**Six-axis arc welding robot arm: product brief**

**Who needs it and why**
- Job shops and vehicle-part suppliers that weld steel frames and brackets in MIG/MAG cells.
- Their welders are scarce. Their jigs are crowded, and anything that hangs off a robot catches on them.

**What it must do**
- Reach: 1,440 mm nominal, from the base's turning axis to the centre of the wrist.
- Payload: 6 kg at the tool flange, torch included.
- Speed, from the base outward: at least 150, 150, 180, 400, 400 and 550°/s.
- Travel: base ±150°, forearm roll ±135°, wrist bend ±105°, torch twist ±300°.
- Repeatability at the wire tip: ±0.1 mm.
- The torch cable must not snag on jigs. It is replaced without taking a joint apart.

**What it must fit**
- Plinths in the field: four M16 bolts on a 340 mm square.
- A bought gas-cooled 350 A torch: four M4 screws on a 94 mm circle, cable 28 mm thick.
- The existing control cabinet: 220 V drives, 3 kW supply.

**Limits**
- Mass: 200 kg at most, for the hoists that customers have.
- Indoors, with spatter, fume and grinding dust.
- If power fails, the arm stays where it is. The three main axes need end limits that work without the controller.
- Robot safety to ISO 10218-1.

**Volume and cost**
- 400 a year.
- A middle-priced product: below the premium makes, but built for years of two-shift work.

**Who makes it**
- A machine builder with a general machine shop and a small assembly hall.
- Tooling has to pay back over hundreds of pieces, not tens of thousands.
- Fitters work with hand tools and a hoist. There are no automatic assembly lines.

The designer's answer:

**What 6 kg at full stretch asks of the joints**

I start with the arm straight out, because that sizes everything below the wrist. My mass estimates with drives are 17 kg for the lower arm, 25 for the elbow, 11 for the forearm and 3.3 for the wrist. The payload's centre I put 100 mm ahead of the flange. About J2 that gives 17 × 0.30 + 25 × 0.67 + 11 × 1.07 + 3.3 × 1.32 + 6 × 1.47 = 46.8 kg m, or about 460 N m. About J3 the same sum gives 140 N m. J4 sees about 13 N m with the wrist bent square to the side of a level forearm, and J5 the same with the wrist straight and level.

The links are 605 mm from J2 to J3, then 195 up and 635 forward to the wrist centre. J2 stands 170 mm ahead of J1. Full reach is 170 + 605 + √(195² + 635²) = 1,439 mm.

Should J3's motor sit in the turret and work through a rod? That takes about 11 kg of motor and reducer off the elbow and saves 11 × 0.605 × 9.81 = 65 N m at J2. It also adds a rod with two more bearings, and limits travel. J2 can carry the weight, so each main motor sits at its own joint.

- **J1:** 2 kW, 6.4 N m, 105:1. At 80% efficiency that is 538 N m, which the reducer limits to 490. There is no gravity load. The outstretched masses make about 62 kg m², so 1,225 N m of peak torque reaches 175°/s in about 0.15 s, turret and rotors left out.
- **J2:** the same motor at 129:1 gives 660 N m, limited to 570 against the 460 needed. The reducer is rated at 784.
- **J3:** 1 kW, 3.2 N m, 105:1, gives 269 N m, limited to 245 against 140.
- **J4:** 400 W, 78.6:1, limited to 50 N m against 13.
- **J5:** 100 W, 62.5:1, gives 16 N m against 13. This is the tightest joint.
- **J6:** 100 W, 40:1, gives 11 N m at 85% efficiency, since no reducer follows its gears. That is enough for 6 kg held 185 mm off its axis.

J1 to J3 get cycloidal reducers, whose own main bearings carry the arm.

**A 28 mm cable through three turning joints**

A torch cable outside the forearm needs a loop of at least three diameters' radius, so it stands some 170 mm off the arm and swings as the forearm rolls. That is the snagging the brief complains of. The cable goes inside, and this decides the front half of the robot.

No motor can then sit on the roll axis. J4's stands beside it and drives through spur gears of 49 and 77 teeth. Its strain wave reducer has a 55.1 mm bore, and a 52.5 mm guard tube passes through with 1.3 mm all round. The tube's 48 mm bore holds the 32 mm smooth end of a conduit and, beside it, four motor leads of up to 6.5 mm. The leads are gripped only at the gear case and in the forearm, about 390 mm apart, so 150° of roll twists them 385° a metre. I order torsion-rated leads. Many are rated for less, so their maker must confirm that figure; the brief's 135° would take 346.

The two wrist motors lie across the forearm's root, above the cable. A motor on the wrist itself would widen a 126 mm housing to 166 mm and sit in the spatter. Instead, toothed belts run in the two beams of a forked forearm, and the wrist hangs between them. J5's belt turns a strain wave reducer. J6's turns a 2:1 bevel pair on the J5 axis, then a 15-tooth pinion on a hollow 75-tooth gear with a 45 mm bore. J5 therefore turns J6 a little, and the controller corrects that.

J6 has no reducer after its gears, so their play reaches the wire. I allow 0.04 mm at the spur gears and 0.02 at the bevels: 0.04/37.5 + 0.02/18/5 = 1.3 mrad. The bent torch holds its tip 80 mm off the axis, so that is 0.10 mm in all, or ±0.05. Two set screws shift the hollow gear's ring to set the mesh. The gear is a thin ring that quenching would distort, so it is cut in tempered 42CrMo4 and nitrided. The solid pinion that drives it is 16MnCr5, case hardened.

**Iron below the shoulder, aluminium above**

Each extra kilogram at the elbow costs 6.6 N m of J2's 110 N m margin. Iron weighs 2.6 times as much as aluminium, so lower arm, elbow, forearm and wrist housing are A356. Base and turret load no lifting joint and are ductile iron.

All six are sand cast. At 400 a year a pattern pays back and a die doesn't, and the elbow as a weldment would be a long list of seams to straighten afterwards. Casting asks for 1 to 1.5° of draft on most walls, and I leave 2.5 mm on most machined faces. The lower arm is a closed box with 8 mm walls and two 55 mm core holes.

Sheet covers are laser cut, and the folded ones are bent as well. The forearm's two covers are milled from 12 mm plate, because they need belt rooms and a flat sealing rim. Gaskets and bushes are cut from rubber sheet. Seal lands on the steel sleeve and tubes are hardened and ground. The torch stands on a 10 mm phenolic adapter, and no screw bridges it, so welding current stays out of the bearings.

**Stopping without the controller**

Every motor has a spring-applied brake. J2's holds 12 × 129 = 1,550 N m against 460, and J5's 0.32 × 62.5 = 20 against 13.

J1 to J3 meet 22 mm steel pins in polyurethane sleeves, 2° past their ranges. At J2's rear pin, 1,500 N m at 118 mm is 12.7 kN. At a lever of about 22 mm it bends the shank with 12,700 × 22 / 1,045 = 267 MPa. J3's pin fares worst: the lower arm's front edge pushes it along a line only 48 mm from the axis, so 610 N m is 12.7 kN there too, and at a lever of about 25 mm that makes 304 MPa. S355 of this thickness yields at 345. A full-speed crash is another matter. The outstretched arm carries ½ × 62 × 3.05² = 290 J or more, and the pin is meant to bend and be replaced. It has a slip-fit foot and a puller thread for that.

**Harness, assembly and service**

J1's motor stands 99 mm off its axis, which leaves the centre free for a 52 mm bore. The harness comes up through it into the turret, runs up the lower arm in a sleeve, and hangs in a free loop at J2.

The turret goes onto the base with its reducer, then the J1 motor is lowered in with its pinion. The J2 drive and lower arm follow. The elbow is built up on the bench. The wrist is only begun there, because its bevel gears go in once it hangs between the beams. The forearm's belts go on slack, because each motor slides 5.5 mm toward the wrist. The J4 pinion, 76.5 mm across, comes out through an 80 mm capped hole. The torch cable is drawn out backward, and its conduit stays. For lifting, a three-leg sling uses two eyes on the turret and an eye bolt in the elbow.

**Check against the brief**

- Reach: met. The brief's 1,440 mm is nominal, and 1,439.3 is 0.7 / 1,440 = 0.05% short of it.
- Payload: met on torque at every joint but J5 with the load's centre on J6's axis and within 100 mm of the flange. J5 isn't shown yet: its 3 N m of margin must also bend the torch cable. If the cable proves stiffer, J5 needs a stronger motor. That, and the life of gears and bearings in two-shift work, are to be tested.
- Speed: ratios are set for 175, 175, 210, 450, 450 and 630°/s. Every motor then runs above its rated 3,000 rpm, from 3,060 at J1 to 5,890 at J4. To be confirmed with the supplier and tested.
- Travel: met by the joints' ranges, with ±170, ±150, ±120 and ±360° against ±150, ±135, ±105 and ±300°.
- Repeatability: to be tested. J6's gears take up to half of it.
- Cable: changed without opening a joint, met. It runs within the arm from elbow to torch, but the gap between the beams is open, and how far its bow stands out at full wrist bend is to be tested. If it can catch, the gap needs a cover, which isn't in the model yet. Past about 70° of wrist bend it curves tighter than three diameters, so it is a wearing part. That stays open up to the brief's 105°: the cable's maker must allow the radius, or the wrist needs a wider path.
- Plinth: met, four M16 on a 340 mm square. With the arm over a corner of the foot, J2's peak torque pulls one bolt with 1,500 / 0.48 = 3.1 kN, and an M16 of class 8.8 bears 91.
- Torch: met, four M4 on 94 mm, and a 29 mm conduit bore for the 28 mm cable.
- Mass: estimated at 170 kg. Adding up the pieces gives about 182. Either is under 200, but the last 18 kg must cover leads, grease and heavy castings, so it isn't settled until these are weighed.
- Supply: 220 V met, as all six motors are rated for it. The motors' ratings add up to 5.6 kW, so 3 kW must be proved on a real welding cycle, or the accelerations cut.
- Holding without power: met at standstill; stopping from full speed on the brakes is to be tested. End limits: the pins hold the drives' peak torque alone. With the arm stretched out backward its weight adds about 440 N m at J2's rear pin, 1,940 / 0.118 = 16.4 kN in all, which brings the shank to about 345 MPa, where it yields. With the forearm's weight on it, J3's pin takes 750 / 0.048 = 15.6 kN and comes to 374 MPa. Both then yield at the surface and may need replacing, but they still stop the arm: a 22 mm shank folds only at 345 × 22³ / 6 = 612,000 N mm, against 15,600 × 25 = 390,000 at J3. To stay straight they need a 24 mm shank, with buffers to suit, which brings J3's to 287 MPa. Both poses and the crash are to be tested.
- Spatter and dust: seals and gaskets are in place, to be tested.
- ISO 10218-1: to be assessed with the cabinet.
- Cost: not costed.
- Assembly with hand tools and a hoist: to be proved on a first build, press fits above all.

Two cautions remain. The reducers' pilots and hole patterns must be checked against suppliers' drawings before any casting is machined. And a wire feeder on the elbow's two M8 bosses adds about 8 N m per kilogram at J2, so 14 kg would use up the margin.

design.py (build123d, millimetres) builds the pieces and their assembly, and ends with product, the parts list, where each made piece names the folder of its shop programs. Part 1 of 5:

FILE: design.py
"""Six-axis hollow-wrist arc welding robot: 1440 mm reach, 6 kg payload.

Each link is drawn in its own frame, with the arm upright and the forearm level, pointing to -x.
Turned pieces are drawn about z, at the levels that they have along their axis in the link.
"""
import math
from collections import namedtuple
from functools import cache

from build123d import *


# ---------------------------------------------------------------- axes and links
SHOULDER_X, SHOULDER_Z = -170, 470
ARM_LENGTH = 605
ELBOW_OFFSET = 195
WRIST_X = -635
FLANGE_X = -100
POSE = {"J1": -19, "J2": -2, "J3": -14, "J4": -32, "J5": -81, "J6": 14}
RANGES = {"J1": (-170, 170), "J2": (-150, 70), "J3": (-80, 90), "J4": (-150, 150), "J5": (-120, 120), "J6": (-360, 360)}

STAND_TOP = 22.5  # the foot is bolted to the steel plate of the user's stand; z = 0 is where the bolts end in it
BASE = Pos(0, 0, STAND_TOP)
TURRET = BASE * Rot(0, 0, POSE["J1"])
ARM = TURRET * Pos(SHOULDER_X, 0, SHOULDER_Z) * Rot(0, POSE["J2"], 0)
ELBOW = ARM * Pos(0, 0, ARM_LENGTH) * Rot(0, POSE["J3"], 0)
FOREARM = ELBOW * Pos(0, 0, ELBOW_OFFSET) * Rot(POSE["J4"], 0, 0)
WRIST = FOREARM * Pos(WRIST_X, 0, 0) * Rot(0, POSE["J5"], 0)
FLANGE = WRIST * Rot(POSE["J6"], 0, 0)

# ---------------------------------------------------------------- shop standards
STOCK, SPOT = 2.5, 1.5  # left on cast faces that are machined, and that are spot faced
DRAFT = 1.5
SLIP, LARGE_SLIP, PRESS, K5 = 0.03, 0.08, 0.06, 0.01  # off and on a shaft's diameter; K5 under a bearing
PITCH = {3: 0.5, 4: 0.7, 5: 0.8, 6: 1, 8: 1.25, 10: 1.5, 12: 1.75, 16: 2}
TAP_DRILL = {3: 2.5, 4: 3.3, 5: 4.2, 6: 5, 8: 6.8, 10: 8.5, 12: 10.2}
CLEARANCE = {3: 3.4, 4: 4.5, 5: 5.5, 6: 6.6, 8: 9, 10: 11, 16: 18}
COARSE = {4: 4.8, 5: 5.8, 8: 10, 10: 12}  # ISO 273, for holes that lie far apart
CAP_HEAD = {3: (5.5, 2.5), 4: (7, 3), 5: (8.5, 4), 6: (10, 5), 8: (13, 6), 10: (16, 8), 16: (24, 14)}  # ISO 4762: head, key
CORD, GLAND_DEPTH, GLAND_WIDTH = 2, 1.5, 2.7  # O-rings: squeezed 25% in a face, which they fill to 78%
DRILL_POINT = 0.18  # length of a 140 degree point, in diameters
REAM_STOCK, REAM_RUN_OUT = 0.2, 1  # the drill before a reamer is so much smaller, and in a blind hole so much deeper
X, Y, Z = Vector(1, 0, 0), Vector(0, 1, 0), Vector(0, 0, 1)
CUT = Mode.SUBTRACT


# ---------------------------------------------------------------- sketches and features
def point(up, level, u=0, v=0):
    """A point on a face square to an axis: u and v are y and z on an x face, x and z on a y face, x and y on a z face."""
    return Vector(level, u, v) if up.X else Vector(u, level, v) if up.Y else Vector(u, v, level)


def points(up, level, places):
    return [point(up, level, u, v) for u, v in places]


def seat(at, up):
    return Plane(origin=at, x_dir=Y if up.X else X, z_dir=up)


def polar(radius, angle, u=0, v=0):
    return u + radius * math.cos(math.radians(angle)), v + radius * math.sin(math.radians(angle))


def swung(place, angle, u=0, v=0):
    """A place in the x-z plane after its link has turned about y, seen from where that axis lies at (u, v)."""
    return polar(math.hypot(*place), math.degrees(math.atan2(place[1], place[0])) - angle, u, v)


def bolt_circle(d, count, start=0, u=0, v=0):
    return [polar(d / 2, start + 360 * k / count, u, v) for k in range(count)]


def rounded(u0, u1, v0, v1, r=0):
    return [(u0, v0, r), (u1, v0, r), (u1, v1, r), (u0, v1, r)]


def square(side, r, u=0, v=0):
    return rounded(u - side / 2, u + side / 2, v - side / 2, v + side / 2, r)


def moved(corners, du, dv):
    return [(u + du, v + dv, *r) for u, v, *r in corners]


def inset(corners, wall):
    """The outline that lies one wall inside a counter-clockwise one."""
    inner = []
    for before, (u, v, r), after in zip(corners[-1:] + corners[:-1], corners, corners[1:] + corners[:1]):
        a, b = Vector(u - before[0], v - before[1]).normalized(), Vector(after[0] - u, after[1] - v).normalized()
        shift = Z.cross(a + b) * (wall / (1 + a.dot(b)))
        inner.append((u + shift.X, v + shift.Y, max(r - math.copysign(1, a.cross(b).Z) * wall, 0) if r else 0))
    return inner


def outline(up, level, corners):
    """A sketch of straight sides through corners (u, v, radius)."""
    tips = [point(up, level, u, v) for u, v, _ in corners]
    bends = []
    for before, tip, after, (_, _, r) in zip(tips[-1:] + tips[:-1], tips, tips[1:] + tips[:1], corners):
        a, b = (before - tip).normalized(), (after - tip).normalized()
        half = math.acos(a.dot(b)) / 2
        bends.append((tip + a * (r / math.tan(half)), tip + (a + b).normalized() * (r / math.sin(half) - r), tip + b * (r / math.tan(half))))
    edges = []
    for (start, middle, end), following in zip(bends, bends[1:] + bends[:1]):
        if (end - start).length > 1e-6:
            edges.append(Edge.make_three_point_arc(start, middle, end))
        if (following[0] - end).length > 1e-6:
            edges.append(Edge.make_line(end, following[0]))
    return Face(Wire(edges))


def disc(at, up, d):
    return Face(Wire.make_circle(d / 2, seat(at, up)))


def pad(up, corners, start, end, mode=Mode.ADD, draft=0):
    """Extrudes an outline from one level to another; with draft it narrows toward the end."""
    sketch = outline(up, start, corners)
    if draft:
        return loft([sketch, outline(up, end, inset(corners, abs(end - start) * math.tan(math.radians(draft))))], ruled=True, mode=mode)
    return extrude(sketch, amount=abs(end - start), dir=point(up, end - start), mode=mode)


def parted(up, corners, parting, ends, mode=Mode.ADD, draft=1):
    """Extrudes an outline both ways from the parting of a mould or a core box, with draft toward each end."""
    first, second = [pad(up, corners, parting, end, Mode.PRIVATE, draft) for end in ends]
    return add(first.fuse(second), mode=mode)


def rise(length, angle=1):
    return abs(length) * math.tan(math.radians(angle))


def gable(start, end, half):
    """The corners (x, v) between two faces across x, each of which rises by its draft to a ridge at the parting v = 0."""
    return [(start, -half, 0), (end, -half, 0), (end + rise(half), 0, 0), (end, half, 0), (start, half, 0), (start - rise(half), 0, 0)]


def turned(profile, where=Plane.XY, mode=Mode.ADD):
    """Revolves a profile of (diameter, level) or (diameter, level, chamfer) corners."""
    return revolve(Face(Wire.make_polygon([where.from_local_coords((d / 2, 0, z)) for d, z in contour(profile)])), Axis(where.origin, where.z_dir), mode=mode)


def contour(profile):
    corners = []
    for before, (d, z, *edge), after in zip(profile[-1:] + profile[:-1], profile, profile[1:] + profile[:1]):
        for other in (before, after) if edge else ():
            share = edge[0] / math.hypot((other[0] - d) / 2, other[1] - z)
            corners.append((d + (other[0] - d) * share, z + (other[1] - z) * share))
        corners += [] if edge else [(d, z)]
    return corners


def boss(up, d, start, end, u=0, v=0, mode=Mode.ADD, draft=0):
    tip = d - 2 * abs(end - start) * math.tan(math.radians(draft))
    return turned([(0, start), (d, start), (tip, end), (0, end)], seat(point(up, 0, u, v), point(up, 1)), mode)


def rim(part, up, level):
    """The outer edges of the face that lies at a level."""
    flat = [f for f in part.faces() if f.geom_type == GeomType.PLANE and abs(f.normal_at().dot(up)) > 0.999 and abs(f.center().dot(point(up, 1)) - level) < 0.01]
    return max(flat, key=lambda f: f.area).outer_wire().edges()


# Machined features. "up" points out of the metal, "level" is the finished face on that axis.
Facing = namedtuple("Facing", "name up level corners high", defaults=[STOCK + 1])
RingFace = namedtuple("RingFace", "name up level d inner at high", defaults=[0, (0, 0), STOCK + 1])
Pocket = namedtuple("Pocket", "name up level corners high")
Bore = namedtuple("Bore", "name up level d depth cored lead at above slope", defaults=[0, 0, (0, 0), 0, 45])  # the lead-in's depth, and its slope to the axis
Groove = namedtuple("Groove", "name up level d width bore at", defaults=[(0, 0)])
Tapped = namedtuple("Tapped", "name up level places size depth through pitch run_out", defaults=[False, None, 2.5])  # run_out: pitches by which the drill goes deeper than the tap
Drilled = namedtuple("Drilled", "name up level places d depth kind", defaults=["through"])  # through, flat, blind, reamed, blind reamed
Slot = namedtuple("Slot", "name up level ends width high")  # ends: the centres of its round ends


def seal_seat(up, level, seal, depth, cored=0, at=(0, 0)):
    """The H8 bore for a DIN 3760 lip seal, which stops on its floor. The lead-in has the 30 degrees of the steepest chamfer mill"""
    return Bore("seal seat", up, level, seal[1], depth, cored, 1.2, at, slope=30)


def drill_depth(holes):
    return holes.depth + holes.run_out * (holes.pitch or PITCH[holes.size])


def core_drill(holes):
    return holes.size - holes.pitch if holes.pitch else TAP_DRILL[holes.size]


def section(f):
    """Half section of a round feature, from its face down."""
    if isinstance(f, RingFace):
        return [(f.inner, 0), (f.d, 0), (f.d, f.high), (f.inner, f.high)]
    if isinstance(f, Groove):
        return [(0, 0), (f.d, 0), (f.d, f.width), (0, f.width)]
    if isinstance(f, Bore):
        mouth = [(f.d, -f.lead), (f.d + 2 * rise(f.lead, f.slope), 0)] if f.lead else [(f.d, f.above)]
        return [(0, -f.depth), (f.d, -f.depth), *mouth, (0, mouth[-1][1])]
    if isinstance(f, Tapped) and not f.through:
        d, deep = core_drill(f), drill_depth(f)
        return [(0, -deep - DRILL_POINT * d), (d, -deep), (d, -f.depth), (f.size, -f.depth), (f.size, 1), (0, 1)]
    if isinstance(f, Drilled) and f.kind == "blind":
        return [(0, -f.depth - DRILL_POINT * f.d), (f.d, -f.depth), (f.d, 1), (0, 1)]
    if isinstance(f, Drilled) and f.kind == "blind reamed":
        d, deep = f.d - REAM_STOCK, f.depth + REAM_RUN_OUT
        return [(0, -deep - DRILL_POINT * d), (d, -deep), (d, -f.depth), (f.d, -f.depth), (f.d, 1), (0, 1)]
    d = f.size if isinstance(f, Tapped) else f.d
    deep = f.depth + (0 if isinstance(f, Drilled) and f.kind == "flat" else 0.5)
    return [(0, -deep), (d, -deep), (d, 1), (0, 1)]


def machine(features):
    """Cuts a list of machined features."""
    cutters = []
    for f in features:
        if isinstance(f, (Facing, Pocket)):
            cutters.append(extrude(outline(f.up, f.level, f.corners), amount=f.high, dir=f.up, mode=Mode.PRIVATE))
        elif isinstance(f, Slot):
            ((u0, v0), (u1, v1)), r = sorted(f.ends), f.width / 2
            cutters.append(extrude(outline(f.up, f.level, rounded(u0 - r, u1 + r, v0 - r, v1 + r, r)), amount=f.high, dir=f.up, mode=Mode.PRIVATE))
        else:
            places = f.places if isinstance(f, (Tapped, Drilled)) else [f.at]
            cutters += [turned(section(f), seat(at, f.up), Mode.PRIVATE) for at in points(f.up, f.level, places)]
    add(cutters, mode=CUT)


def along(frame, axis, u=0, v=0, turn=0):
    """The place of a turned piece on an axis of a link."""
    return frame * Location(seat(point(axis, 0, u, v), axis)) * Rot(0, 0, turn)


def on(frame, up, level, places=((0, 0),)):
    """The places of pieces that stand on a face of a link."""
    return [frame * Location(seat(at, up)) for at in points(up, level, places)]


def holes(up, level, places, d, depth):
    machine([Drilled("", up, level, places, d, depth, "flat")])


# ---------------------------------------------------------------- bought drives: catalogue sizes
Motor = namedtuple("Motor", "frame length flange spigot circle hole shaft shaft_length shoulder key")
MAIN_MOTOR = Motor(130, 192, 12, 110, 145, 9, 22, 45, 8, 6)
ELBOW_MOTOR = MAIN_MOTOR._replace(length=180)
ROLL_MOTOR = Motor(60, 112, 8.5, 50, 70, 5.5, 14, 30, 5, 5)
WRIST_MOTOR = Motor(40, 95, 7, 30, 46, 4, 8, 24, 5, 2)

# Cycloidal reducers on J2 and J3; levels are y in the link
Reducer = namedtuple("Reducer", "pilot flange seat circle count size output output_circle output_count face")
J2_REDUCER = Reducer(160, 189, 30, 175, 16, 8, 140, 108, 12, 76)  # compact frame size 80N: pilot 160, flange 189, 16 holes on 175, output 140, 74 long
J3_REDUCER = Reducer(118, 145, 32, 133, 12, 6, 100, 76, 8, 68)
MOTOR_Y, REDUCER_FLANGE_Y, HOUSING_Y, DRAW_SCREW_Y = -20, 47, 59, 45
FLANGE_ROOM = 2  # on the diameter, round a reducer's flange

# ISO 2338 dowels clock each joint: tight in a reamed hole of one piece, with play in the other
Dowel = namedtuple("Dowel", "d length out")
LINK_DOWEL, DOWEL, LONG_DOWEL, DOWEL_PLAY = Dowel(6, 20, 8), Dowel(4, 10, 4), Dowel(4, 20, 4), 0.1


def motor_screws(motor, u=0, v=0):
    return bolt_circle(motor.circle, 4, 45, u, v)


def case_screws(reducer, u=0, v=0):
    return bolt_circle(reducer.circle, reducer.count, 180 / reducer.count, u, v)


def output_screws(reducer, u=0, v=0):
    return bolt_circle(reducer.output_circle, reducer.output_count, 0, u, v)


def output_dowel(reducer, u=0, v=0):
    return polar(39, 180 / reducer.output_count, u, v)


def motor_holes(up, level, at):
    """For a large motor's screws. Their short run-out leaves a wall toward the grease room"""
    return Tapped("motor screws", up, level, motor_screws(MAIN_MOTOR, *at), 8, 15, run_out=1.5)


def spigot_seats(up, level, depth, cored, at):
    """The bore for a large motor's spigot, with a step for the O-ring under its flange."""
    floor = level - GLAND_DEPTH * sum(up)
    return [
        Bore("O-ring step", up, level, MAIN_MOTOR.spigot + 2 * GLAND_WIDTH, GLAND_DEPTH, cored, 0, at),
        Bore("motor spigot", up, floor, MAIN_MOTOR.spigot, depth - GLAND_DEPTH, cored, 0.5, at),
    ]


def drive_seats(reducer, housing_d, u=0, v=0):
    """What a casting needs for a motor on its near side and a reducer on its far side."""
    return [
        *spigot_seats(-Y, MOTOR_Y, -MOTOR_Y + 1, MAIN_MOTOR.spigot - 2 * STOCK, (u, v)),
        motor_holes(-Y, MOTOR_Y, (u, v)),
        RingFace("housing rim", Y, HOUSING_Y, housing_d + 4, reducer.flange - 9, (u, v)),
        Bore("flange recess", Y, HOUSING_Y, reducer.flange + FLANGE_ROOM, HOUSING_Y - reducer.seat, reducer.pilot - 2 * STOCK, 0.5, (u, v)),
        Bore("reducer seat", Y, reducer.seat, reducer.pilot, reducer.seat, MAIN_MOTOR.spigot - 2 * STOCK, 0.5, (u, v)),
        Tapped("reducer screws", Y, reducer.seat, case_screws(reducer, u, v), reducer.size, 17),
    ]


def drive_core(reducer, u=0, v=0):
    small, pilot, recess = MAIN_MOTOR.spigot - 2 * STOCK, reducer.pilot - 2 * STOCK, reducer.flange + FLANGE_ROOM - 2 * STOCK
    turned([(0, MOTOR_Y - 5), (small, MOTOR_Y - 5), (small, STOCK), (pilot, STOCK), (pilot, reducer.seat + STOCK), (recess, reducer.seat + STOCK),
            (recess, HOUSING_Y + 5), (0, HOUSING_Y + 5)], seat(point(Y, 0, u, v), Y), CUT)


# ---------------------------------------------------------------- end stops of J1 to J3, and zeroing pins
# In a crash at full speed its shank bends, which takes up to 15 J a degree (24 degrees for the 365 J of J1 at full reach and load). Its thicker foot then
# presses the mouth of the seat with 190 MPa; A356-T6 bears 250 there, and the iron more. The foot is a slip fit under the head of a lock screw,
# and a bent pin is drawn by the thread in its end.
OVERRUN = 2  # degrees from the end of a range to its stop
STOP_PIN_D, STOP_FOOT_D, STOP_PIN_IN, STOP_PIN_OUT, STOP_BOSS_D, STOP_LOCK_RADIUS = 22, 28, 50, 40, 50, 18.2
BUFFER_BORE, BUFFER_D, BUFFER_START, BUFFER_LENGTH = 21.5, 30, 3, 30
ARM_HUBS = ((0, 82), (ARM_LENGTH, 71))  # of the lower arm: height, radius
ARM_FRONT, ARM_REAR = (700, 1), (3200, -1)  # its edges: radius; hollow (1) or full (-1)
ZERO_PIN_D = {"J1": 8, "J2": 8, "J3": 8, "J4": 6, "J5": 4}  # at 0 degrees a pin goes through a reamed hole in each link
ZERO_KEY = 4  # and at J6 a key into a slot in each


def arm_edge_centre(edge):
    """The centre of an arc that touches both hubs."""
    radius, way = edge
    a, b = [radius + way * hub for _, hub in ARM_HUBS]
    z = (a * a - b * b + ARM_LENGTH ** 2) / (2 * ARM_LENGTH)
    return -math.sqrt(a * a - z * z), z


def against_arm(edge, height, hub=0):
    """The centre of a buffer that touches an edge of the lower arm at a height over one of its hubs."""
    (x, z), (radius, way) = arm_edge_centre(edge), edge
    return x + math.sqrt((radius - way * BUFFER_D / 2) ** 2 - (hub + height - z) ** 2), height


def stop_boss(at, wall):
    """It tapers toward both ends from the wall in which it stands."""
    face, end = HOUSING_Y + STOCK, min(HOUSING_Y - STOP_PIN_IN - 6, wall - 1)
    d = STOP_BOSS_D + 2 * rise(face - wall, DRAFT)
    turned([(0, end), (d - 2 * rise(end - wall), end), (d, wall), (STOP_BOSS_D, face), (0, face)], seat(point(Y, 0, *at), Y))


def stop_lock(at, axis=(0, 0)):
    """The lock screw stands on the side away from the joint's axis, where the pin doesn't bear."""
    return polar(STOP_LOCK_RADIUS, math.degrees(math.atan2(at[1] - axis[1], at[0] - axis[0])), *at)


def stop_seat(up, level, at, axis=(0, 0)):
    return [Bore("stop pin seat", up, level, STOP_FOOT_D, STOP_PIN_IN, 0, 0.5, at), Tapped("stop lock screw", up, level, [stop_lock(at, axis)], 5, 12)]


def stop_cuts(at, axis=(0, 0)):
    return [Bore("stop boss", Y, HOUSING_Y + STOCK, STOP_BOSS_D + 2, STOCK, at=at), *stop_seat(Y, HOUSING_Y, at, axis)]


# ---------------------------------------------------------------- base
FOOT = rounded(-212, 172, -192, 192, 20)
FOOT_T = 22.5
BOLT_SEAT_Z = FOOT_T - SPOT
FLOOR_BOLTS = [(x, y) for x in (-190, 150) for y in (-170, 170)]
FOOT_DOWELS = [(x, y) for x in (-152, 114) for y in (-174, 174)]
DRUM_D, DRUM_TOP, DRUM_WALL = 341, 159, 8
DECK_Z, DECK_TOP, J1_CARRIER_Z = 62, 83, 78
J1_CARRIER_D, J1_CARRIER_SCREWS = 160, bolt_circle(128, 12)
J1_TUBE_D, WEEP_HOLES = 60, bolt_circle(260, 4, 45)
BOX_FRONT, BOX_STEP, BOX_REAR, BOX_HALF, BOX_TOP, BOX_CREST = 191, 220, 279, 135, 146, 172
NECK_HALF, NECK_TOP, NECK_ROOM_X = 75, 148, 172
PLATE_SCREWS = [(y, z) for y in (-125, -42, 42, 125) for z in (10, 136)]
J1_STOP_AT, J1_STOP_Z = (186, 0), 140
J1_DOWEL_AT, J1_DRAIN_AT, DRAIN_OUTLET_AT = polar(64, 15), polar(46, 105), (60, 45)
J1_ZERO_AT, J1_MARK_X, BASE_MARK_Y, MARK_SCREW_GAP = (209, -123), 206, -104, 14
BASE_MARK_SCREWS, BASE_ZERO_PAD = bolt_circle(MARK_SCREW_GAP, 2, 0, J1_MARK_X, BASE_MARK_Y), rounded(193.5, 219.5, -134, -96, 7)
FOOT_BLEND, NECK_BLEND = 10, 10
BOX_PLUG_AT = (240, -112)
EARTH_BOSS_X, EARTH_BOSS_AT, CABLE_ROOM_TOP, BASE_CLIP_AT = 204, (-95, 50), 67, (125, 23)
SOCKET_AT, SOCKET_SCREWS = (-85, 86), [(u, v) for u in (-16, 16) for v in (-51.5, 51.5)]  # size 16B bulkhead housing: 32 x 103, cut-out 35 x 82
DATUM_PAD, DATUM_PAD_TOP = rounded(-216, -200, -62, 62, 2), 20
BOTTOM_RECESS_D, BOTTOM_RECESS_Z, BOTTOM_SCREWS = 348, 5, bolt_circle(334, 6, 30)


@cache
def base_casting():
    with BuildPart() as blend:  # from the drum into the foot
        r = DRUM_D / 2 - 0.4
        revolve(outline(Y, 0, [(r - 2, FOOT_T - 2, 0), (r + FOOT_BLEND + 1, FOOT_T - 2, 0), (r + FOOT_BLEND + 1, FOOT_T - 0.2, 0), (r, FOOT_T - 0.2, FOOT_BLEND),
                               (r, FOOT_T + FOOT_BLEND + 1, 0), (r - 2, FOOT_T + FOOT_BLEND + 1, 0)]), Axis.Z)
    with BuildPart() as walls:  # the neck blends into drum and box
        boss(Z, DRUM_D + 2 * rise(FOOT_T + STOCK - 0.5), -STOCK, DRUM_TOP + STOCK, draft=1)
        pad(Z, rounded(BOX_FRONT - 1, BOX_STEP + 3, -BOX_HALF - 3, BOX_HALF + 3, 9), -STOCK, BOX_CREST, draft=1)
        pad(Z, rounded(120, BOX_STEP, -NECK_HALF, NECK_HALF, 6), -STOCK, NECK_TOP, draft=1)
        fillet([e for e in walls.edges(Select.NEW) if abs((e % 0.5).Z) > 0.9], NECK_BLEND)
    with BuildPart() as casting:
        pad(Z, FOOT, -STOCK, FOOT_T, draft=DRAFT)
        fillet(rim(casting.part, Z, FOOT_T), 2)
        add(walls.part)
        add(blend.part)
        pad(Z, DATUM_PAD, -STOCK, DATUM_PAD_TOP, draft=DRAFT)
        pad(Z, rounded(BOX_FRONT, BOX_REAR + STOCK + 3, -BOX_HALF - 2, BOX_HALF + 2, 7), -STOCK, BOX_TOP, draft=1)
        fillet(rim(casting.part, Z, BOX_CREST), 3)
        pad(Z, BASE_ZERO_PAD, BOX_CREST - 4, BOX_CREST + STOCK, draft=DRAFT)
        boss(Z, 26, BOX_TOP - 4, BOX_TOP + 2 + STOCK, *BOX_PLUG_AT, draft=3)
        # the room for the reducer above the deck
        inside = DRUM_D - 2 * DRUM_WALL
        turned([(0, DECK_TOP + STOCK), (182, DECK_TOP + STOCK), (200, 76), (inside - 14, 76), (inside - 8, 80), (inside - 5, DRUM_TOP + 5), (0, DRUM_TOP + 5)], mode=CUT)
        # the cable room under it, and the way to the connector
        turned([(0, -5), (inside - 9, -5), (inside - 9, 62), (inside - 17, CABLE_ROOM_TOP), (190, CABLE_ROOM_TOP), (170, DECK_Z - STOCK), (0, DECK_Z - STOCK)], mode=CUT)
        pad(X, rounded(-NECK_HALF + 10, NECK_HALF - 10, 8, 62, 8), 120, 205, CUT)
        pad(X, rounded(-NECK_HALF + 10, NECK_HALF - 10, 40, NECK_TOP - 10, 8), NECK_ROOM_X, 205, CUT)
        pad(X, rounded(-BOX_HALF + 8, BOX_HALF - 8, 7, BOX_TOP - 7, 8), BOX_FRONT + 10, BOX_REAR - 14, CUT)
        pad(X, rounded(-115, 115, 20, 126, 10), BOX_REAR - 15, BOX_REAR + 10, CUT)
        boss(X, 18, BOX_FRONT + 9, EARTH_BOSS_X, *EARTH_BOSS_AT, draft=10)
        pad(X, rounded(-42, 42, J1_STOP_Z - STOP_PIN_IN - 7, NECK_TOP - 2, 6), NECK_ROOM_X - 2, BOX_FRONT + 25)  # block for the stop pin
        boss(Z, J1_TUBE_D - 2 * STOCK, 50, 100, mode=CUT)
    return casting.part


BASE_CUTS = [
    Drilled("dowel holes", Z, FOOT_T, FOOT_DOWELS, 8, FOOT_T + STOCK),
    Drilled("weep holes", Z, 76, WEEP_HOLES, 8, 9),
    Tapped("inner earth screw", X, EARTH_BOSS_X, [EARTH_BOSS_AT], 5, 8.5),
    Facing("foot", -Z, 0, rounded(-240, 310, -220, 220, 26)),
    RingFace("bottom cover seat", -Z, BOTTOM_RECESS_Z, BOTTOM_RECESS_D, DRUM_D - 32, high=BOTTOM_RECESS_Z + 1),
    Tapped("bottom cover screws", -Z, BOTTOM_RECESS_Z, BOTTOM_SCREWS, 4, 8),
    Tapped("clip screw", -Z, CABLE_ROOM_TOP, [BASE_CLIP_AT], 6, 9, True),
    RingFace("screw seat under the deck", -Z, DECK_Z, 184, 50),
    RingFace("rim", Z, DRUM_TOP, DRUM_D + 4, DRUM_D - 38),
    RingFace("deck", Z, DECK_TOP, 196, 50),
    Bore("reducer seat", Z, DECK_TOP, J1_CARRIER_D, DECK_TOP - J1_CARRIER_Z, J1_TUBE_D - 2 * STOCK, 0.5),
    Bore("guard tube seat", Z, J1_CARRIER_Z, J1_TUBE_D, J1_CARRIER_Z - DECK_Z + 1, J1_TUBE_D - 2 * STOCK, 0.5),
    Drilled("reducer screws", Z, J1_CARRIER_Z, J1_CARRIER_SCREWS, CLEARANCE[10], J1_CARRIER_Z - DECK_Z),
    Drilled("bolt seats", Z, FOOT_T, FLOOR_BOLTS, 32, SPOT, "flat"),
    Drilled("floor bolts", Z, BOLT_SEAT_Z, FLOOR_BOLTS, CLEARANCE[16], BOLT_SEAT_Z + 0.5, "flat"),
    Drilled("reducer dowel", Z, J1_CARRIER_Z, [J1_DOWEL_AT], LINK_DOWEL.d, J1_CARRIER_Z - DECK_Z, "reamed"),
    Tapped("grease drain", -Z, DECK_Z, [J1_DRAIN_AT], 10, DECK_TOP + STOCK - DECK_Z, True, 1),
    Pocket("room for the stop pin to bend", Z, J1_STOP_Z, moved(rounded(-16, 26, -35, 35, 11), *J1_STOP_AT), BOX_CREST + 1 - J1_STOP_Z),
    *stop_seat(Z, J1_STOP_Z, J1_STOP_AT),
    Facing("zero pad", Z, BOX_CREST, inset(BASE_ZERO_PAD, -4)),
    Drilled("zeroing pin hole", Z, BOX_CREST, [J1_ZERO_AT], ZERO_PIN_D["J1"], 12, "blind reamed"),
    Tapped("zero mark screws", Z, BOX_CREST, BASE_MARK_SCREWS, 4, 8),
    Drilled("earth seat", Z, BOX_TOP + 2 + STOCK, [BOX_PLUG_AT], 28, STOCK, "flat"),
    Tapped("earth screw", Z, BOX_TOP + 2, [BOX_PLUG_AT], 8, 9, True),
    Facing("connector face", X, BOX_REAR, rounded(-165, 165, -28, 175, 26), STOCK + 4),
    Tapped("connector plate screws", X, BOX_REAR, PLATE_SCREWS, 5, 10),
    Drilled("rooms for the socket screws", X, BOX_REAR, moved(SOCKET_SCREWS, *SOCKET_AT)[1::2], 6, 4, "flat"),
]


def make_base():
    with BuildPart() as base:
        add(base_casting())
        machine(BASE_CUTS)
    return base.part


# ---------------------------------------------------------------- turret
SKIRT_D, SKIRT_Z = 336, 161
TUB_Z, TUB_TOP, TUB_WALL, RIM_Z = 186, 445, 7, 283
TUB_LOW = [(-86, -179, 120), (135, -179, 20), (216, -66, 190), (216, 84, 150), (132, 179, 60), (-76, 179, 165), (-175, 72, 150), (-175, -72, 150)]
TUB_HIGH = [(-66, -184, 120), (195, -184, 20), (276, -66, 190), (276, 90, 150), (192, 184, 60), (-76, 184, 165), (-262, 80, 40), (-262, -52, 40)]
NOTCH_Z, NOTCH_FRONT, NOTCH_REAR, SLOPE = 260, -20, 24, 33
EAR_D, EAR_NEAR, COLUMN_FAR, EAR_PARTING = 200, -42, 55, 31.5  # ear and column are widest where their two cores meet
COLUMN = [(-300, 170, 0), (-46, 170, 0), (-49, 318, 60), (-100, 440, 0), (-100, 460, 0), (-300, 460, 0)]
COLUMN_ROOM, COLUMN_WINDOW = [(-168, 200, 10), (-55, 200, 10), (-58, 312, 30), (-80, 364, 10), (-220, 364, 10)], rounded(-150, -75, 215, 320, 20)
SCOOP_AT, SCOOP_R = (-40, -150, 315), 150
J2_POCKET = rounded(SHOULDER_X - 69, SHOULDER_X + 130, SHOULDER_Z - 69, SHOULDER_Z + 69, 17)
SIDE_PADS_X, SIDE_PADS_Z, SIDE_PAD_Y = (-41, 51), (205, 256), 185
SIDE_HOLES = [(x, z) for x in SIDE_PADS_X for z in SIDE_PADS_Z]
EYE_BOSS_AT, EYE_BOSS_BLEND = (150, -166), 8
TURRET_COVER_SCREWS = [(198, -102), (225, 0), (206, 96), (174, 143), (70, 168), (122, -168)]
J1_LUG = [(140, -152, 0), (221, -152, 6), (221, -112, 8), (140, -112, 0)]
J1_LUG_UNDER, J1_LUG_Z, J1_MARK_Y = 195, 207, -144
J1_MARK_SCREWS = bolt_circle(MARK_SCREW_GAP, 2, 0, J1_MARK_X, J1_MARK_Y)
J1_DOG_HALF = J1_STOP_AT[0] * math.sin(math.radians(RANGES["J1"][1] + OVERRUN)) - BUFFER_D / 2
J1_DOG = rounded(-J1_STOP_AT[0] - 5, -148, -J1_DOG_HALF, J1_DOG_HALF, 3)
J2_REAR_STOP_RADIUS, J2_REAR_STOP_ANGLE = 118, 152  # from the upright; it meets a dog on the arm's hub squarely
J2_STOPS = [swung(against_arm(ARM_FRONT, 142), RANGES["J2"][0] - OVERRUN, SHOULDER_X, SHOULDER_Z),
            swung((0, J2_REAR_STOP_RADIUS), J2_REAR_STOP_ANGLE, SHOULDER_X, SHOULDER_Z)]
J1_MODULE, J1_PINION_TEETH, J1_GEAR_TEETH, J1_MOTOR_ANGLE = 1.5, 33, 99, -101
J1_MOTOR_AT = polar(J1_MODULE * (J1_PINION_TEETH + J1_GEAR_TEETH) / 2, J1_MOTOR_ANGLE)
J1_MOTOR_PAD = moved([(-64, -64, 14), (64, -64, 14), (64, 64, 14), (-64, 64, 30)], *J1_MOTOR_AT)
J1_MOTOR_Z, J1_SEAT_Z, J1_PILOT_TOP, GEAR_ROOM_TOP = 196, 136, 151, 176
J1_PILOT_D, J1_CASE_CIRCLE, J1_SEAL = 182, 204, (J1_TUBE_D, 75, 8)
J1_SEAL_Z = J1_MOTOR_Z - 10  # the seal goes in from the well once the turret is seated, and comes out with the motor lifted
J1_CASE_SCREWS = bolt_circle(J1_CASE_CIRCLE, 8, J1_MOTOR_ANGLE + 22.5)
TURRET_CLIP_AT, TURRET_CLIP_TURN = (24, 166), 60
J1_PLUGS, DRAIN_HOLES = [(10, 62), (52, 35)], [(185, -50), (185, 60), (-40, 135), (-110, -80)]
ZERO_PLATE = [(-22, -6, 2), (4, -17, 2), (22, -17, 2), (22, 17, 2), (1.5, 17, 0), (0, 14, 0), (-1.5, 17, 0), (-22, 17, 2)]  # its notch is read against the mark's long tick
ZERO_SCREWS, ZERO_LUG_Y = [(-15, 9), (15, 9)], (34, 46)
J2_ZERO_AT, J3_ZERO_AT = (SHOULDER_X + 50, SHOULDER_Z + 105), (50, -101)
EAR_PLUG_AT, EAR_TOP = (SHOULDER_X - 6, -10), SHOULDER_Z + 99
EAR_HOLES = moved([(72, 50), (84, 20)], SHOULDER_X, SHOULDER_Z)  # for a lead clamp beside the motor
BRIDGE_AT, BRIDGE_HEADING, BRIDGE_LENGTH, BRIDGE_FOOT_HOLES = (0, -186), 71, 360, [(23, -30), (342, -30)]
BRIDGE_SCREWS = [polar(s, BRIDGE_HEADING, *polar(t, BRIDGE_HEADING + 90, *BRIDGE_AT)) for s, t in BRIDGE_FOOT_HOLES]


def tub_plan(z, wall=0):
    share = (z - TUB_Z) / (TUB_TOP - TUB_Z)
    return inset([tuple(a + (b - a) * share for a, b in zip(low, high)) for low, high in zip(TUB_LOW, TUB_HIGH)], wall)


def scoop(r):
    floor = J1_MOTOR_Z - SCOOP_AT[2]
    with BuildPart() as tool:
        with BuildSketch(Plane.XZ):
            Circle(r)
            Polygon((0, floor), (r - rise(floor), floor), (r, 0), (0, 0), align=None)
            Polygon((0, r), (-r, r), (-r, -r), (r, -r), (r, floor), (0, floor), align=None, mode=CUT)
        revolve(axis=Axis.Z)
    return Pos(SCOOP_AT) * tool.part


def zero_lug(at, side):
    """The lug under a zero plate; side is 1 above the axis and -1 below it."""
    corners = [(-23, -28 * side, 0), (23, -40 * side, 0), (23, 18 * side, 4), (-23, 18 * side, 4)][::side]
    pad(Y, moved(corners, *at), ZERO_LUG_Y[0] - STOCK, ZERO_LUG_Y[1], draft=DRAFT)


def zero_cuts(at, side):
    face = [(-42, 1.5 * side, 10), (42, -34 * side, 10), (42, 32 * side, 10), (-42, 32 * side, 10)][::side]
    thick = ZERO_LUG_Y[1] - ZERO_LUG_Y[0]
    return [
        Pocket("zero plate seat", -Y, ZERO_LUG_Y[0], moved(face, *at), STOCK + 1),
        Tapped("zero plate screws", -Y, ZERO_LUG_Y[0], [(at[0] + u, at[1] + v * side) for u, v in ZERO_SCREWS], 4, thick, True),
        Drilled("zeroing pin hole", -Y, ZERO_LUG_Y[0], [at], ZERO_PIN_D["J2"], thick, "reamed"),
    ]


def near_rim(top):
    """What is open above the tub's near wall."""
    return [(NOTCH_FRONT, NOTCH_Z, 20), (NOTCH_REAR, NOTCH_Z, 5), (NOTCH_REAR + 1, RIM_Z + STOCK, 0), (350, RIM_Z + STOCK, 0), (350, top, 0),
            (NOTCH_FRONT - 300, top, 0), (NOTCH_FRONT - 300, NOTCH_Z + rise(300, SLOPE), 0)]


@cache
def column_room():
    with BuildPart() as room:
        pad(Y, COLUMN_ROOM, COLUMN_FAR - 8, EAR_NEAR + 8, draft=1)
        add(scoop(SCOOP_R + 8), mode=CUT)
        pad(Y, COLUMN_WINDOW, COLUMN_FAR - 10, COLUMN_FAR + 3, draft=DRAFT)
    return room.part


@cache
def turret_casting():
    """It is parted at the J2 axis."""
    (near_x, near_y), (far_x, far_y) = BRIDGE_SCREWS
    with BuildPart() as column:
        parted(Y, COLUMN, EAR_PARTING, (EAR_NEAR - 3, COLUMN_FAR + 3))
        foot, knee, head = TUB_Z - 20, RIM_Z + 7, SHOULDER_Z  # in the well its sides have draft
        pad(X, [(EAR_NEAR - rise(knee - foot), foot, 0), (COLUMN_FAR + rise(knee - foot), foot, 0), (COLUMN_FAR, knee, 0), (COLUMN_FAR, head, 0), (EAR_NEAR, head, 0), (EAR_NEAR, knee, 0)],
            -320, 0, Mode.INTERSECT)
        add(scoop(SCOOP_R), mode=CUT)
    with BuildPart() as well:
        loft([outline(Z, z, tub_plan(z, TUB_WALL)) for z in (TUB_Z + 8, TUB_TOP + 5)], ruled=True)
        pad(Y, near_rim(480), -200, 0)
        pad(Y, rounded(-320, 350, RIM_Z + STOCK, 480), 0, 200)
        add(column.part, mode=CUT)
        # bosses and posts run down to the floor, so that the core leaves its box
        add([boss(Z, 26, TUB_Z, RIM_Z + STOCK, x, y, Mode.PRIVATE, 1) for x, y in [*TURRET_COVER_SCREWS, TURRET_CLIP_AT]], mode=CUT)
        boss(Z, 30, TUB_Z, RIM_Z + STOCK, *EYE_BOSS_AT, CUT, 1)
        pad(Z, rounded(TURRET_COVER_SCREWS[-1][0], EYE_BOSS_AT[0], -200, EYE_BOSS_AT[1] + 6), TUB_Z, RIM_Z + STOCK, CUT, 1)  # a web joins the two bosses
        pad(Z, rounded(far_x - 15, far_x + 15, far_y - 14, 200, 9), TUB_Z, RIM_Z + STOCK, CUT, 1)
        pad(Z, rounded(NOTCH_REAR - 1, near_x + 24, -200, near_y + 10.5, 4), TUB_Z, RIM_Z - 32, CUT)
    with BuildPart() as ear:
        for face in (EAR_NEAR, HOUSING_Y + STOCK):
            boss(Y, EAR_D, EAR_PARTING, face, SHOULDER_X, SHOULDER_Z, draft=1)
        fillet(rim(ear.part, Y, EAR_NEAR), 10)
    with BuildPart() as casting:
        loft([outline(Z, z, tub_plan(z, edge)) for z, edge in ((TUB_Z, 4), (TUB_Z + 5, 0), (TUB_TOP, 0))], ruled=True)
        boss(Z, 27, RIM_Z + 25, J1_LUG_Z + 4, *EYE_BOSS_AT, draft=1)
        fillet(casting.edges(Select.NEW), EYE_BOSS_BLEND)
        pad(Z, J1_LUG, J1_LUG_Z + STOCK, J1_LUG_UNDER, draft=DRAFT)
        pad(Z, J1_DOG, SKIRT_Z + 2, 242, draft=-DRAFT)  # meets the stop pin in the base
        add(well.part, mode=CUT)
        add(column_room(), mode=CUT)
        add(ear.part)
        turned([(SKIRT_D - 18, TUB_Z + 3), (SKIRT_D - 15, SKIRT_Z - STOCK), (SKIRT_D, SKIRT_Z - STOCK), (SKIRT_D + 1.5, TUB_Z + 3)])
        pad(Z, rounded(NOTCH_REAR - 1, near_x + 24, 0.5 - SIDE_PAD_Y, near_y + 10.5, 4), RIM_Z - 32, RIM_Z + STOCK)  # post under the bracket's near screw
        # gear case, motor pad and tube boss
        boss(Z, 234, TUB_Z + 3, J1_SEAT_Z - STOCK, draft=DRAFT)
        boss(Z, 78, TUB_Z + 3, J1_SEAT_Z + 5, *J1_MOTOR_AT, draft=DRAFT)
        boss(Z, J1_SEAL[1] + 12, TUB_Z, J1_MOTOR_Z + STOCK, draft=3)
        pad(Z, J1_MOTOR_PAD, TUB_Z, J1_MOTOR_Z + STOCK, draft=DRAFT)
        pad(Z, [(*J1_MOTOR_PAD[0][:2], 26), *J1_MOTOR_PAD[1:]], TUB_Z + 3, GEAR_ROOM_TOP - 2, draft=DRAFT)  # its outer corner passes the stop pin
        for x, y in J1_PLUGS:
            boss(Z, 26, TUB_Z, J1_MOTOR_Z + STOCK, x, y, draft=3)
        pilot = J1_PILOT_D - 2 * STOCK
        turned([(0, 120), (pilot, 120), (pilot, J1_PILOT_TOP - STOCK), (164, J1_PILOT_TOP - STOCK), (162, GEAR_ROOM_TOP - 4), (154, GEAR_ROOM_TOP - 0.5), (J1_TUBE_D - 1, GEAR_ROOM_TOP - 0.5),
                (J1_TUBE_D - 1, 210), (0, 210)], mode=CUT)
        for side in (-1, 1):
            for x in SIDE_PADS_X:
                pad(Y, rounded(x - 13, x + 13, SIDE_PADS_Z[0] - 12, SIDE_PADS_Z[1] + 16, 12), side * 168, side * (SIDE_PAD_Y + STOCK), draft=DRAFT)
        for at in J2_STOPS:
            stop_boss(at, COLUMN_FAR - 11)
        zero_lug(J2_ZERO_AT, 1)
        boss(Z, 23, SHOULDER_Z + 80, EAR_TOP + 2, *EAR_PLUG_AT, draft=DRAFT)
        pad(Y, inset(J2_POCKET, STOCK), EAR_NEAR - 1, MOTOR_Y - STOCK, CUT, DRAFT)
        drive_core(J2_REDUCER, SHOULDER_X, SHOULDER_Z)
    return casting.part


TURRET_CUTS = [
    RingFace("skirt", -Z, SKIRT_Z, SKIRT_D + 6, SKIRT_D - 36),
    RingFace("reducer face", -Z, J1_SEAT_Z, 240, J1_PILOT_D - 10),
    Bore("reducer seat", -Z, J1_SEAT_Z, J1_PILOT_D, J1_PILOT_TOP - J1_SEAT_Z, 158, 0.5),
    Bore("guard tube way", -Z, GEAR_ROOM_TOP, J1_TUBE_D + 4, J1_SEAL_Z + 1 - GEAR_ROOM_TOP, J1_TUBE_D - 1, above=1),
    Pocket("way out for the stop pin", -Z, TUB_Z + 8.5, moved(rounded(-15, 22, -30, 30, 14), *J1_STOP_AT), 9.5),
    Tapped("reducer screws", -Z, J1_SEAT_Z, J1_CASE_SCREWS, 10, 20),
    Drilled("drain holes", -Z, TUB_Z, DRAIN_HOLES, 8, 8),
    Drilled("J1 zeroing pin hole", -Z, J1_LUG_UNDER, [J1_ZERO_AT], ZERO_PIN_D["J1"], J1_LUG_Z + STOCK - J1_LUG_UNDER, "reamed"),
    Facing("rim", Z, RIM_Z, rounded(0, 280, -215, 215, 26)),
    Pocket("motor pad", Z, J1_MOTOR_Z, inset(J1_MOTOR_PAD, -1.5), STOCK + 1),
    *spigot_seats(Z, J1_MOTOR_Z, 9, 0, J1_MOTOR_AT),
    Bore("pinion room", Z, J1_MOTOR_Z - 9, 58, 38, 0, 0, J1_MOTOR_AT),
    motor_holes(Z, J1_MOTOR_Z, J1_MOTOR_AT),
    Bore("face round the seal", Z, J1_MOTOR_Z + STOCK, J1_SEAL[1] + 4, STOCK, J1_TUBE_D - 1),
    seal_seat(Z, J1_MOTOR_Z, J1_SEAL, J1_MOTOR_Z - J1_SEAL_Z, J1_TUBE_D - 1),
    Drilled("grease plug seats", Z, J1_MOTOR_Z + STOCK, J1_PLUGS, 28, STOCK, "flat"),
    Tapped("grease plugs", Z, J1_MOTOR_Z, J1_PLUGS, 10, J1_MOTOR_Z - GEAR_ROOM_TOP + 0.5, True, 1),
    Tapped("cover screws", Z, RIM_Z, TURRET_COVER_SCREWS, 5, 10),
    Tapped("clip screw", Z, RIM_Z, [TURRET_CLIP_AT], 6, 12),
    Tapped("bracket screws", Z, RIM_Z, BRIDGE_SCREWS, 10, 21),
    Tapped("eye bolt hole", Z, RIM_Z, [EYE_BOSS_AT], 10, 20),
    Pocket("zero mark seat", Z, J1_LUG_Z, moved(rounded(-15.5, 30, -18, 8, 7), J1_MARK_X, J1_MARK_Y), STOCK + 1),
    Tapped("zero mark screws", Z, J1_LUG_Z, J1_MARK_SCREWS, 4, 8),
    Drilled("ear plug seat", Z, EAR_TOP + 2, [EAR_PLUG_AT], 18, 2, "flat"),
    Tapped("ear grease plug", Z, EAR_TOP, [EAR_PLUG_AT], 10, 47, True, 1),
    *[Pocket("side pad", Z, SIDE_PADS_Z[0] - 13, square(50, 11, x, side * (SIDE_PAD_Y + 25)), SIDE_PADS_Z[1] - SIDE_PADS_Z[0] + 31) for side in (-1, 1) for x in SIDE_PADS_X],
    *[Tapped("reel bracket holes", Y * side, side * SIDE_PAD_Y, SIDE_HOLES, 8, SIDE_PAD_Y - 163, True) for side in (-1, 1)],
    Pocket("motor pocket", -Y, MOTOR_Y, J2_POCKET, MOTOR_Y - EAR_NEAR + 1),
    *drive_seats(J2_REDUCER, EAR_D, SHOULDER_X, SHOULDER_Z),
    *zero_cuts(J2_ZERO_AT, 1),
    Tapped("lead clamp holes", -Y, MOTOR_Y, EAR_HOLES, 5, 8),
    *[f for at in J2_STOPS for f in stop_cuts(at, (SHOULDER_X, SHOULDER_Z))],
]


def make_turret():
    with BuildPart() as turret:
        add(turret_casting())
        machine(TURRET_CUTS)
    return turret.part


# ---------------------------------------------------------------- lower arm
ARM_NEAR, ARM_PARTING, ARM_FAR, ARM_WALL = 63, 100, 143, 8
ARM_WEB, GREASE_POCKET_D, GREASE_POCKET_DEPTH = 16, 48, 6
ARM_OUTPUTS = ((0, J2_REDUCER), (ARM_LENGTH, J3_REDUCER))
CORE_HOLES, CORE_HOLE_D = [(42, 239), (44, 415)], 55
ARM_ZERO_HOLES = moved([J2_ZERO_AT], -SHOULDER_X, -SHOULDER_Z) + moved([J3_ZERO_AT], 0, ARM_LENGTH)
MARK_PAD_Y, LONG_TICK_AT = 57, 4
MARKS_AT = [(ARM_ZERO_HOLES[0][0] - LONG_TICK_AT, 137), (ARM_ZERO_HOLES[1][0] + LONG_TICK_AT, 478)]
MARK_PADS = [[(22, 112, 7), (44, 94, 7), (68, 94, 7), (68, 156, 7), (22, 156, 7)], rounded(30, 75, 461, 514, 7)]
MARK_RAMP = ((ARM_NEAR - 3, 16, 8, 30), (ARM_NEAR + 3, 24, 12, 80))  # crest and foot: level, width before and behind the mark, run toward the hub
ARM_SIDE_PAD_Z = (245, 305)
CLIP_SCREWS, ARM_EARTH_AT = [(58, 340), (58, 370)], (66, 275)
J3_STOP_AT = swung(against_arm(ARM_FRONT, -72, ARM_LENGTH), OVERRUN - RANGES["J3"][0])  # in the elbow
J3_DOG_ANGLE = math.degrees(math.atan2(*J3_STOP_AT)) + RANGES["J3"][1] + OVERRUN

J3_DOG = [(*swung((BUFFER_D / 2 + across, out), J3_DOG_ANGLE, 0, ARM_LENGTH), r) for across, out, r in ((0, 66, 0), (40, 40, 0), (14, 102, 8), (0, 102, 2))]
J2_DOG_ANGLE = J2_REAR_STOP_ANGLE - RANGES["J2"][1] - OVERRUN
J2_DOG = [(*swung((-BUFFER_D / 2 - across, out), J2_DOG_ANGLE), r) for across, out, r in ((0, 66, 0), (0, 127, 2), (16, 127, 10), (52, 62, 0))]


def arm_outline(y, wall=0):
    """Two hubs, joined by a hollow arc in front and a flat one behind."""
    (_, low), (_, high) = ARM_HUBS
    sides = []
    for radius, way in (ARM_FRONT, ARM_REAR):
        centre = point(Y, y, *arm_edge_centre((radius, way)))
        sides.append([centre + (Vector(0, y, h) - centre).normalized() * (radius + way * wall) for h in (0, ARM_LENGTH / 2, ARM_LENGTH)])
    front, rear = sides
    arcs = [front, (front[2], Vector(0, y, ARM_LENGTH + high - wall), rear[2]), rear[::-1], (rear[0], Vector(0, y, wall - low), front[0])]
    return Face(Wire([Edge.make_three_point_arc(*arc) for arc in arcs]))


@cache
def arm_room():
    with BuildPart() as room:
        extrude(arm_outline(ARM_NEAR + 1 + ARM_WALL, ARM_WALL + 1), amount=ARM_FAR - ARM_NEAR - 1 - 2 * ARM_WALL, dir=Y)
        fillet(room.edges().filter_by(GeomType.CIRCLE), 8)
        for z, radius in ARM_HUBS:
            boss(Y, 2 * radius, ARM_NEAR, ARM_FAR, 0, z, CUT)
    return room.part


@cache
def arm_casting():
    with BuildPart() as casting:
        for face in (ARM_NEAR + 1, ARM_FAR):
            extrude(arm_outline(ARM_PARTING), amount=abs(face - ARM_PARTING), dir=Y * (face - ARM_PARTING), taper=DRAFT)
        fillet(rim(casting.part, Y, ARM_NEAR + 1), 12)
        fillet(rim(casting.part, Y, ARM_FAR), 6)
        for face in (ARM_NEAR + 8, ARM_FAR - 8):
            pad(Y, rounded(-18, 93, *ARM_SIDE_PAD_Z, 6), ARM_PARTING, face, draft=DRAFT)
        parted(Y, J2_DOG, ARM_PARTING, (ARM_NEAR + 3, ARM_PARTING + 12), draft=DRAFT)
        parted(Y, J3_DOG, ARM_PARTING, (ARM_NEAR + 13, ARM_PARTING + 12), draft=DRAFT)
        for (z, radius), reducer in zip(ARM_HUBS, (J2_REDUCER, J3_REDUCER)):
            boss(Y, 2 * radius - 5, ARM_NEAR + 16, ARM_NEAR - STOCK, 0, z, draft=3)
            d, seat_d = 2 * radius - 20, reducer.output_circle + 22
            web = reducer.face + ARM_WEB
            turned([(0, ARM_FAR + 1), (d, ARM_FAR + 1), (d - 4, web + 4), (max(d - 12, seat_d), web + SPOT), (0, web + SPOT)], seat(Z * z, Y), CUT)
            boss(Y, GREASE_POCKET_D, ARM_NEAR - STOCK, reducer.face + GREASE_POCKET_DEPTH, 0, z, CUT, draft=5)
        boss(Y, J2_REDUCER.output - 2 * STOCK, ARM_NEAR - STOCK, J2_REDUCER.face - STOCK, mode=CUT, draft=DRAFT)
        for corners, (x, z), to_hub in zip(MARK_PADS, MARKS_AT, (-1, 1)):  # each pad runs out in a ramp toward its hub
            pad(Y, corners, ARM_NEAR + 4, MARK_PAD_Y - STOCK, draft=8)
            loft([outline(Y, y, rounded(x - front, x + rear, *sorted((z, z + run * to_hub)), 5)) for y, front, rear, run in MARK_RAMP], ruled=True)
        add(arm_room(), mode=CUT)
        for x, z in [*CLIP_SCREWS, ARM_EARTH_AT]:
            boss(Y, 22, ARM_FAR - 4, ARM_FAR + 6 + STOCK, x, z, draft=5)
        for x, z in CORE_HOLES:
            boss(Y, CORE_HOLE_D, ARM_NEAR, ARM_NEAR + 14, x, z, CUT, draft=3)
    return casting.part


def mark_screws(x, z):
    return [(x, z - MARK_SCREW_GAP / 2), (x, z + MARK_SCREW_GAP / 2)]


ARM_CUTS = [
    *[f for (z, radius), reducer in zip(ARM_HUBS, (J2_REDUCER, J3_REDUCER)) for f in (
        RingFace("hub face", -Y, ARM_NEAR, 2 * radius, GREASE_POCKET_D - 4, (0, z)),
        Bore("output seat", -Y, ARM_NEAR, reducer.output, reducer.face - ARM_NEAR, GREASE_POCKET_D, 0.5, (0, z)),
        Drilled("output screws", -Y, reducer.face, output_screws(reducer, 0, z), CLEARANCE[10], ARM_WEB + SPOT),
        Drilled("dowel hole", -Y, reducer.face, [output_dowel(reducer, 0, z)], LINK_DOWEL.d, ARM_WEB + SPOT, "reamed"),
        Drilled("screw seats", Y, reducer.face + ARM_WEB + SPOT, output_screws(reducer, 0, z), 18, SPOT, "flat"),
        Drilled("grease plug seat", Y, reducer.face + ARM_WEB + SPOT, [(0, z)], 18, SPOT, "flat"),
        Tapped("grease plug", Y, reducer.face + ARM_WEB, [(0, z)], 10, ARM_WEB - GREASE_POCKET_DEPTH, True, 1))],
    *[f for corners, (x, z), to_hub in zip(MARK_PADS, MARKS_AT, (-1, 1)) for f in (
        Facing("zero mark pad", -Y, MARK_PAD_Y, inset(corners, -4)),
        Tapped("zero mark and gauge holes", -Y, MARK_PAD_Y, [*mark_screws(x, z), (x - 14, z + 2), (x + 14, z + 2), (x - 14, z + 20 * to_hub)], 4, 8))],
    Drilled("zeroing pin holes", -Y, MARK_PAD_Y, ARM_ZERO_HOLES, ZERO_PIN_D["J3"], ARM_NEAR + 1 + ARM_WALL - MARK_PAD_Y, "reamed"),
    Drilled("clip and earth seats", Y, ARM_FAR + 6 + STOCK, [*CLIP_SCREWS, ARM_EARTH_AT], 24, STOCK, "flat"),
    Tapped("clip screws", Y, ARM_FAR + 6, CLIP_SCREWS, 6, 6 + ARM_WALL, True),
    Tapped("earth screw", Y, ARM_FAR + 6, [ARM_EARTH_AT], 5, 6 + ARM_WALL, True),
]


def make_lower_arm():
    with BuildPart() as arm:
        add(arm_casting())
        machine(ARM_CUTS)
    return arm.part


# ---------------------------------------------------------------- elbow
ROLL_AT = (0, ELBOW_OFFSET)
HUB, HUB_NEAR, HUB_D = [(-81, -80, 28), (58, -80, 12), (72, -46, 30), (72, 46, 30), (58, 80, 12), (-81, 80, 28)], -45, 159
J3_POCKET = rounded(-73, 110, -72, 72, 20)
TUBE_D, SEAM_X, TUBE_FLAT_Y = 156, -262, -63
CASE_FRONT, CASE_REAR = -130, -70
GEAR_CASE = moved([(-148, -47, 10), (-20, -81, 30), (81, -83, 80), (81, 83, 80), (-20, 81, 30), (-148, 47, 10)], *ROLL_AT)
STRUT = [(-310, 171, 24), (-74, -62, 24), (20, 0, 24), (-20, 74, 24), (-97, 74, 18), (-97, 190, 24)]
STRUT_HALF, STRUT_WALL = 42, 9
STRUT_ROOM = [(-244, 128, 4), (-86, -28, 6), (-86, 22, 10), (-108, 36, 10), (-108, 106, 8), (-141, 106, 8), (-150, 128, 8)]
WINDOWS, WINDOW_D, WINDOW_COVER_D, WINDOW_Y = ((-1, (-120, 44)), (1, (-146, 68))), 48, 72, 44
WINDOW_SCREWS = bolt_circle(60, 3, 250)
FEEDER_BOSSES, FEEDER_Z, FEEDER_BLEND = [(-140, -18), (-140, 30)], 281, 6
J4_MODULE, J4_PINION_TEETH, J4_GEAR_TEETH, J4_MOTOR_ANGLE = 1.5, 49, 77, 183
J4_MOTOR_AT = polar(J4_MODULE * (J4_PINION_TEETH + J4_GEAR_TEETH) / 2, J4_MOTOR_ANGLE, *ROLL_AT)
J4_SEAT_X, J4_PILOT_D, J4_FLANGE_D, J4_RECESS_D, J4_CASE_SCREWS = -194, 94, 113, 116, bolt_circle(104, 12, 15)
J4_SEAL, J4_SEAL_X, PINION_ROOM_D, PINION_ROOM_X = (80, 110, 10), -250.5, 82, -116.5
J4_BEARING, J4_BEARING_X, J4_PLATE_PILOT = (80, 100, 10), -239, 56
J4_PLATE_SCREWS = [(-105, 143), (-136, 180), (-136, 212), (-105, 242)]
GEAR_CASE_SCREWS = [*[polar(73.5, a, *ROLL_AT) for a in (-90, -45, 0, 45, 90)], (-92, 245), (-141, ELBOW_OFFSET), (-92, 143)]
LEAD_CLIP_ANGLE = -67.5
LEAD_CLIP_AT = polar(73.5, LEAD_CLIP_ANGLE, *ROLL_AT)
HOOD_POSTS = [(-244, 224.5), (-150, 224.5)]
ELBOW_CLIP_AT, J3_VENT_AT, HUB_PAD_Z = (-50, -6), (0, -8), 81
J4_ZERO_HOLES = [(-253, 241), (-253, 252)]
J4_ZERO_AT, GEAR_CASE_DOWELS = (0, -66), [polar(73.5, -22.5, *ROLL_AT), (-122, 236)]
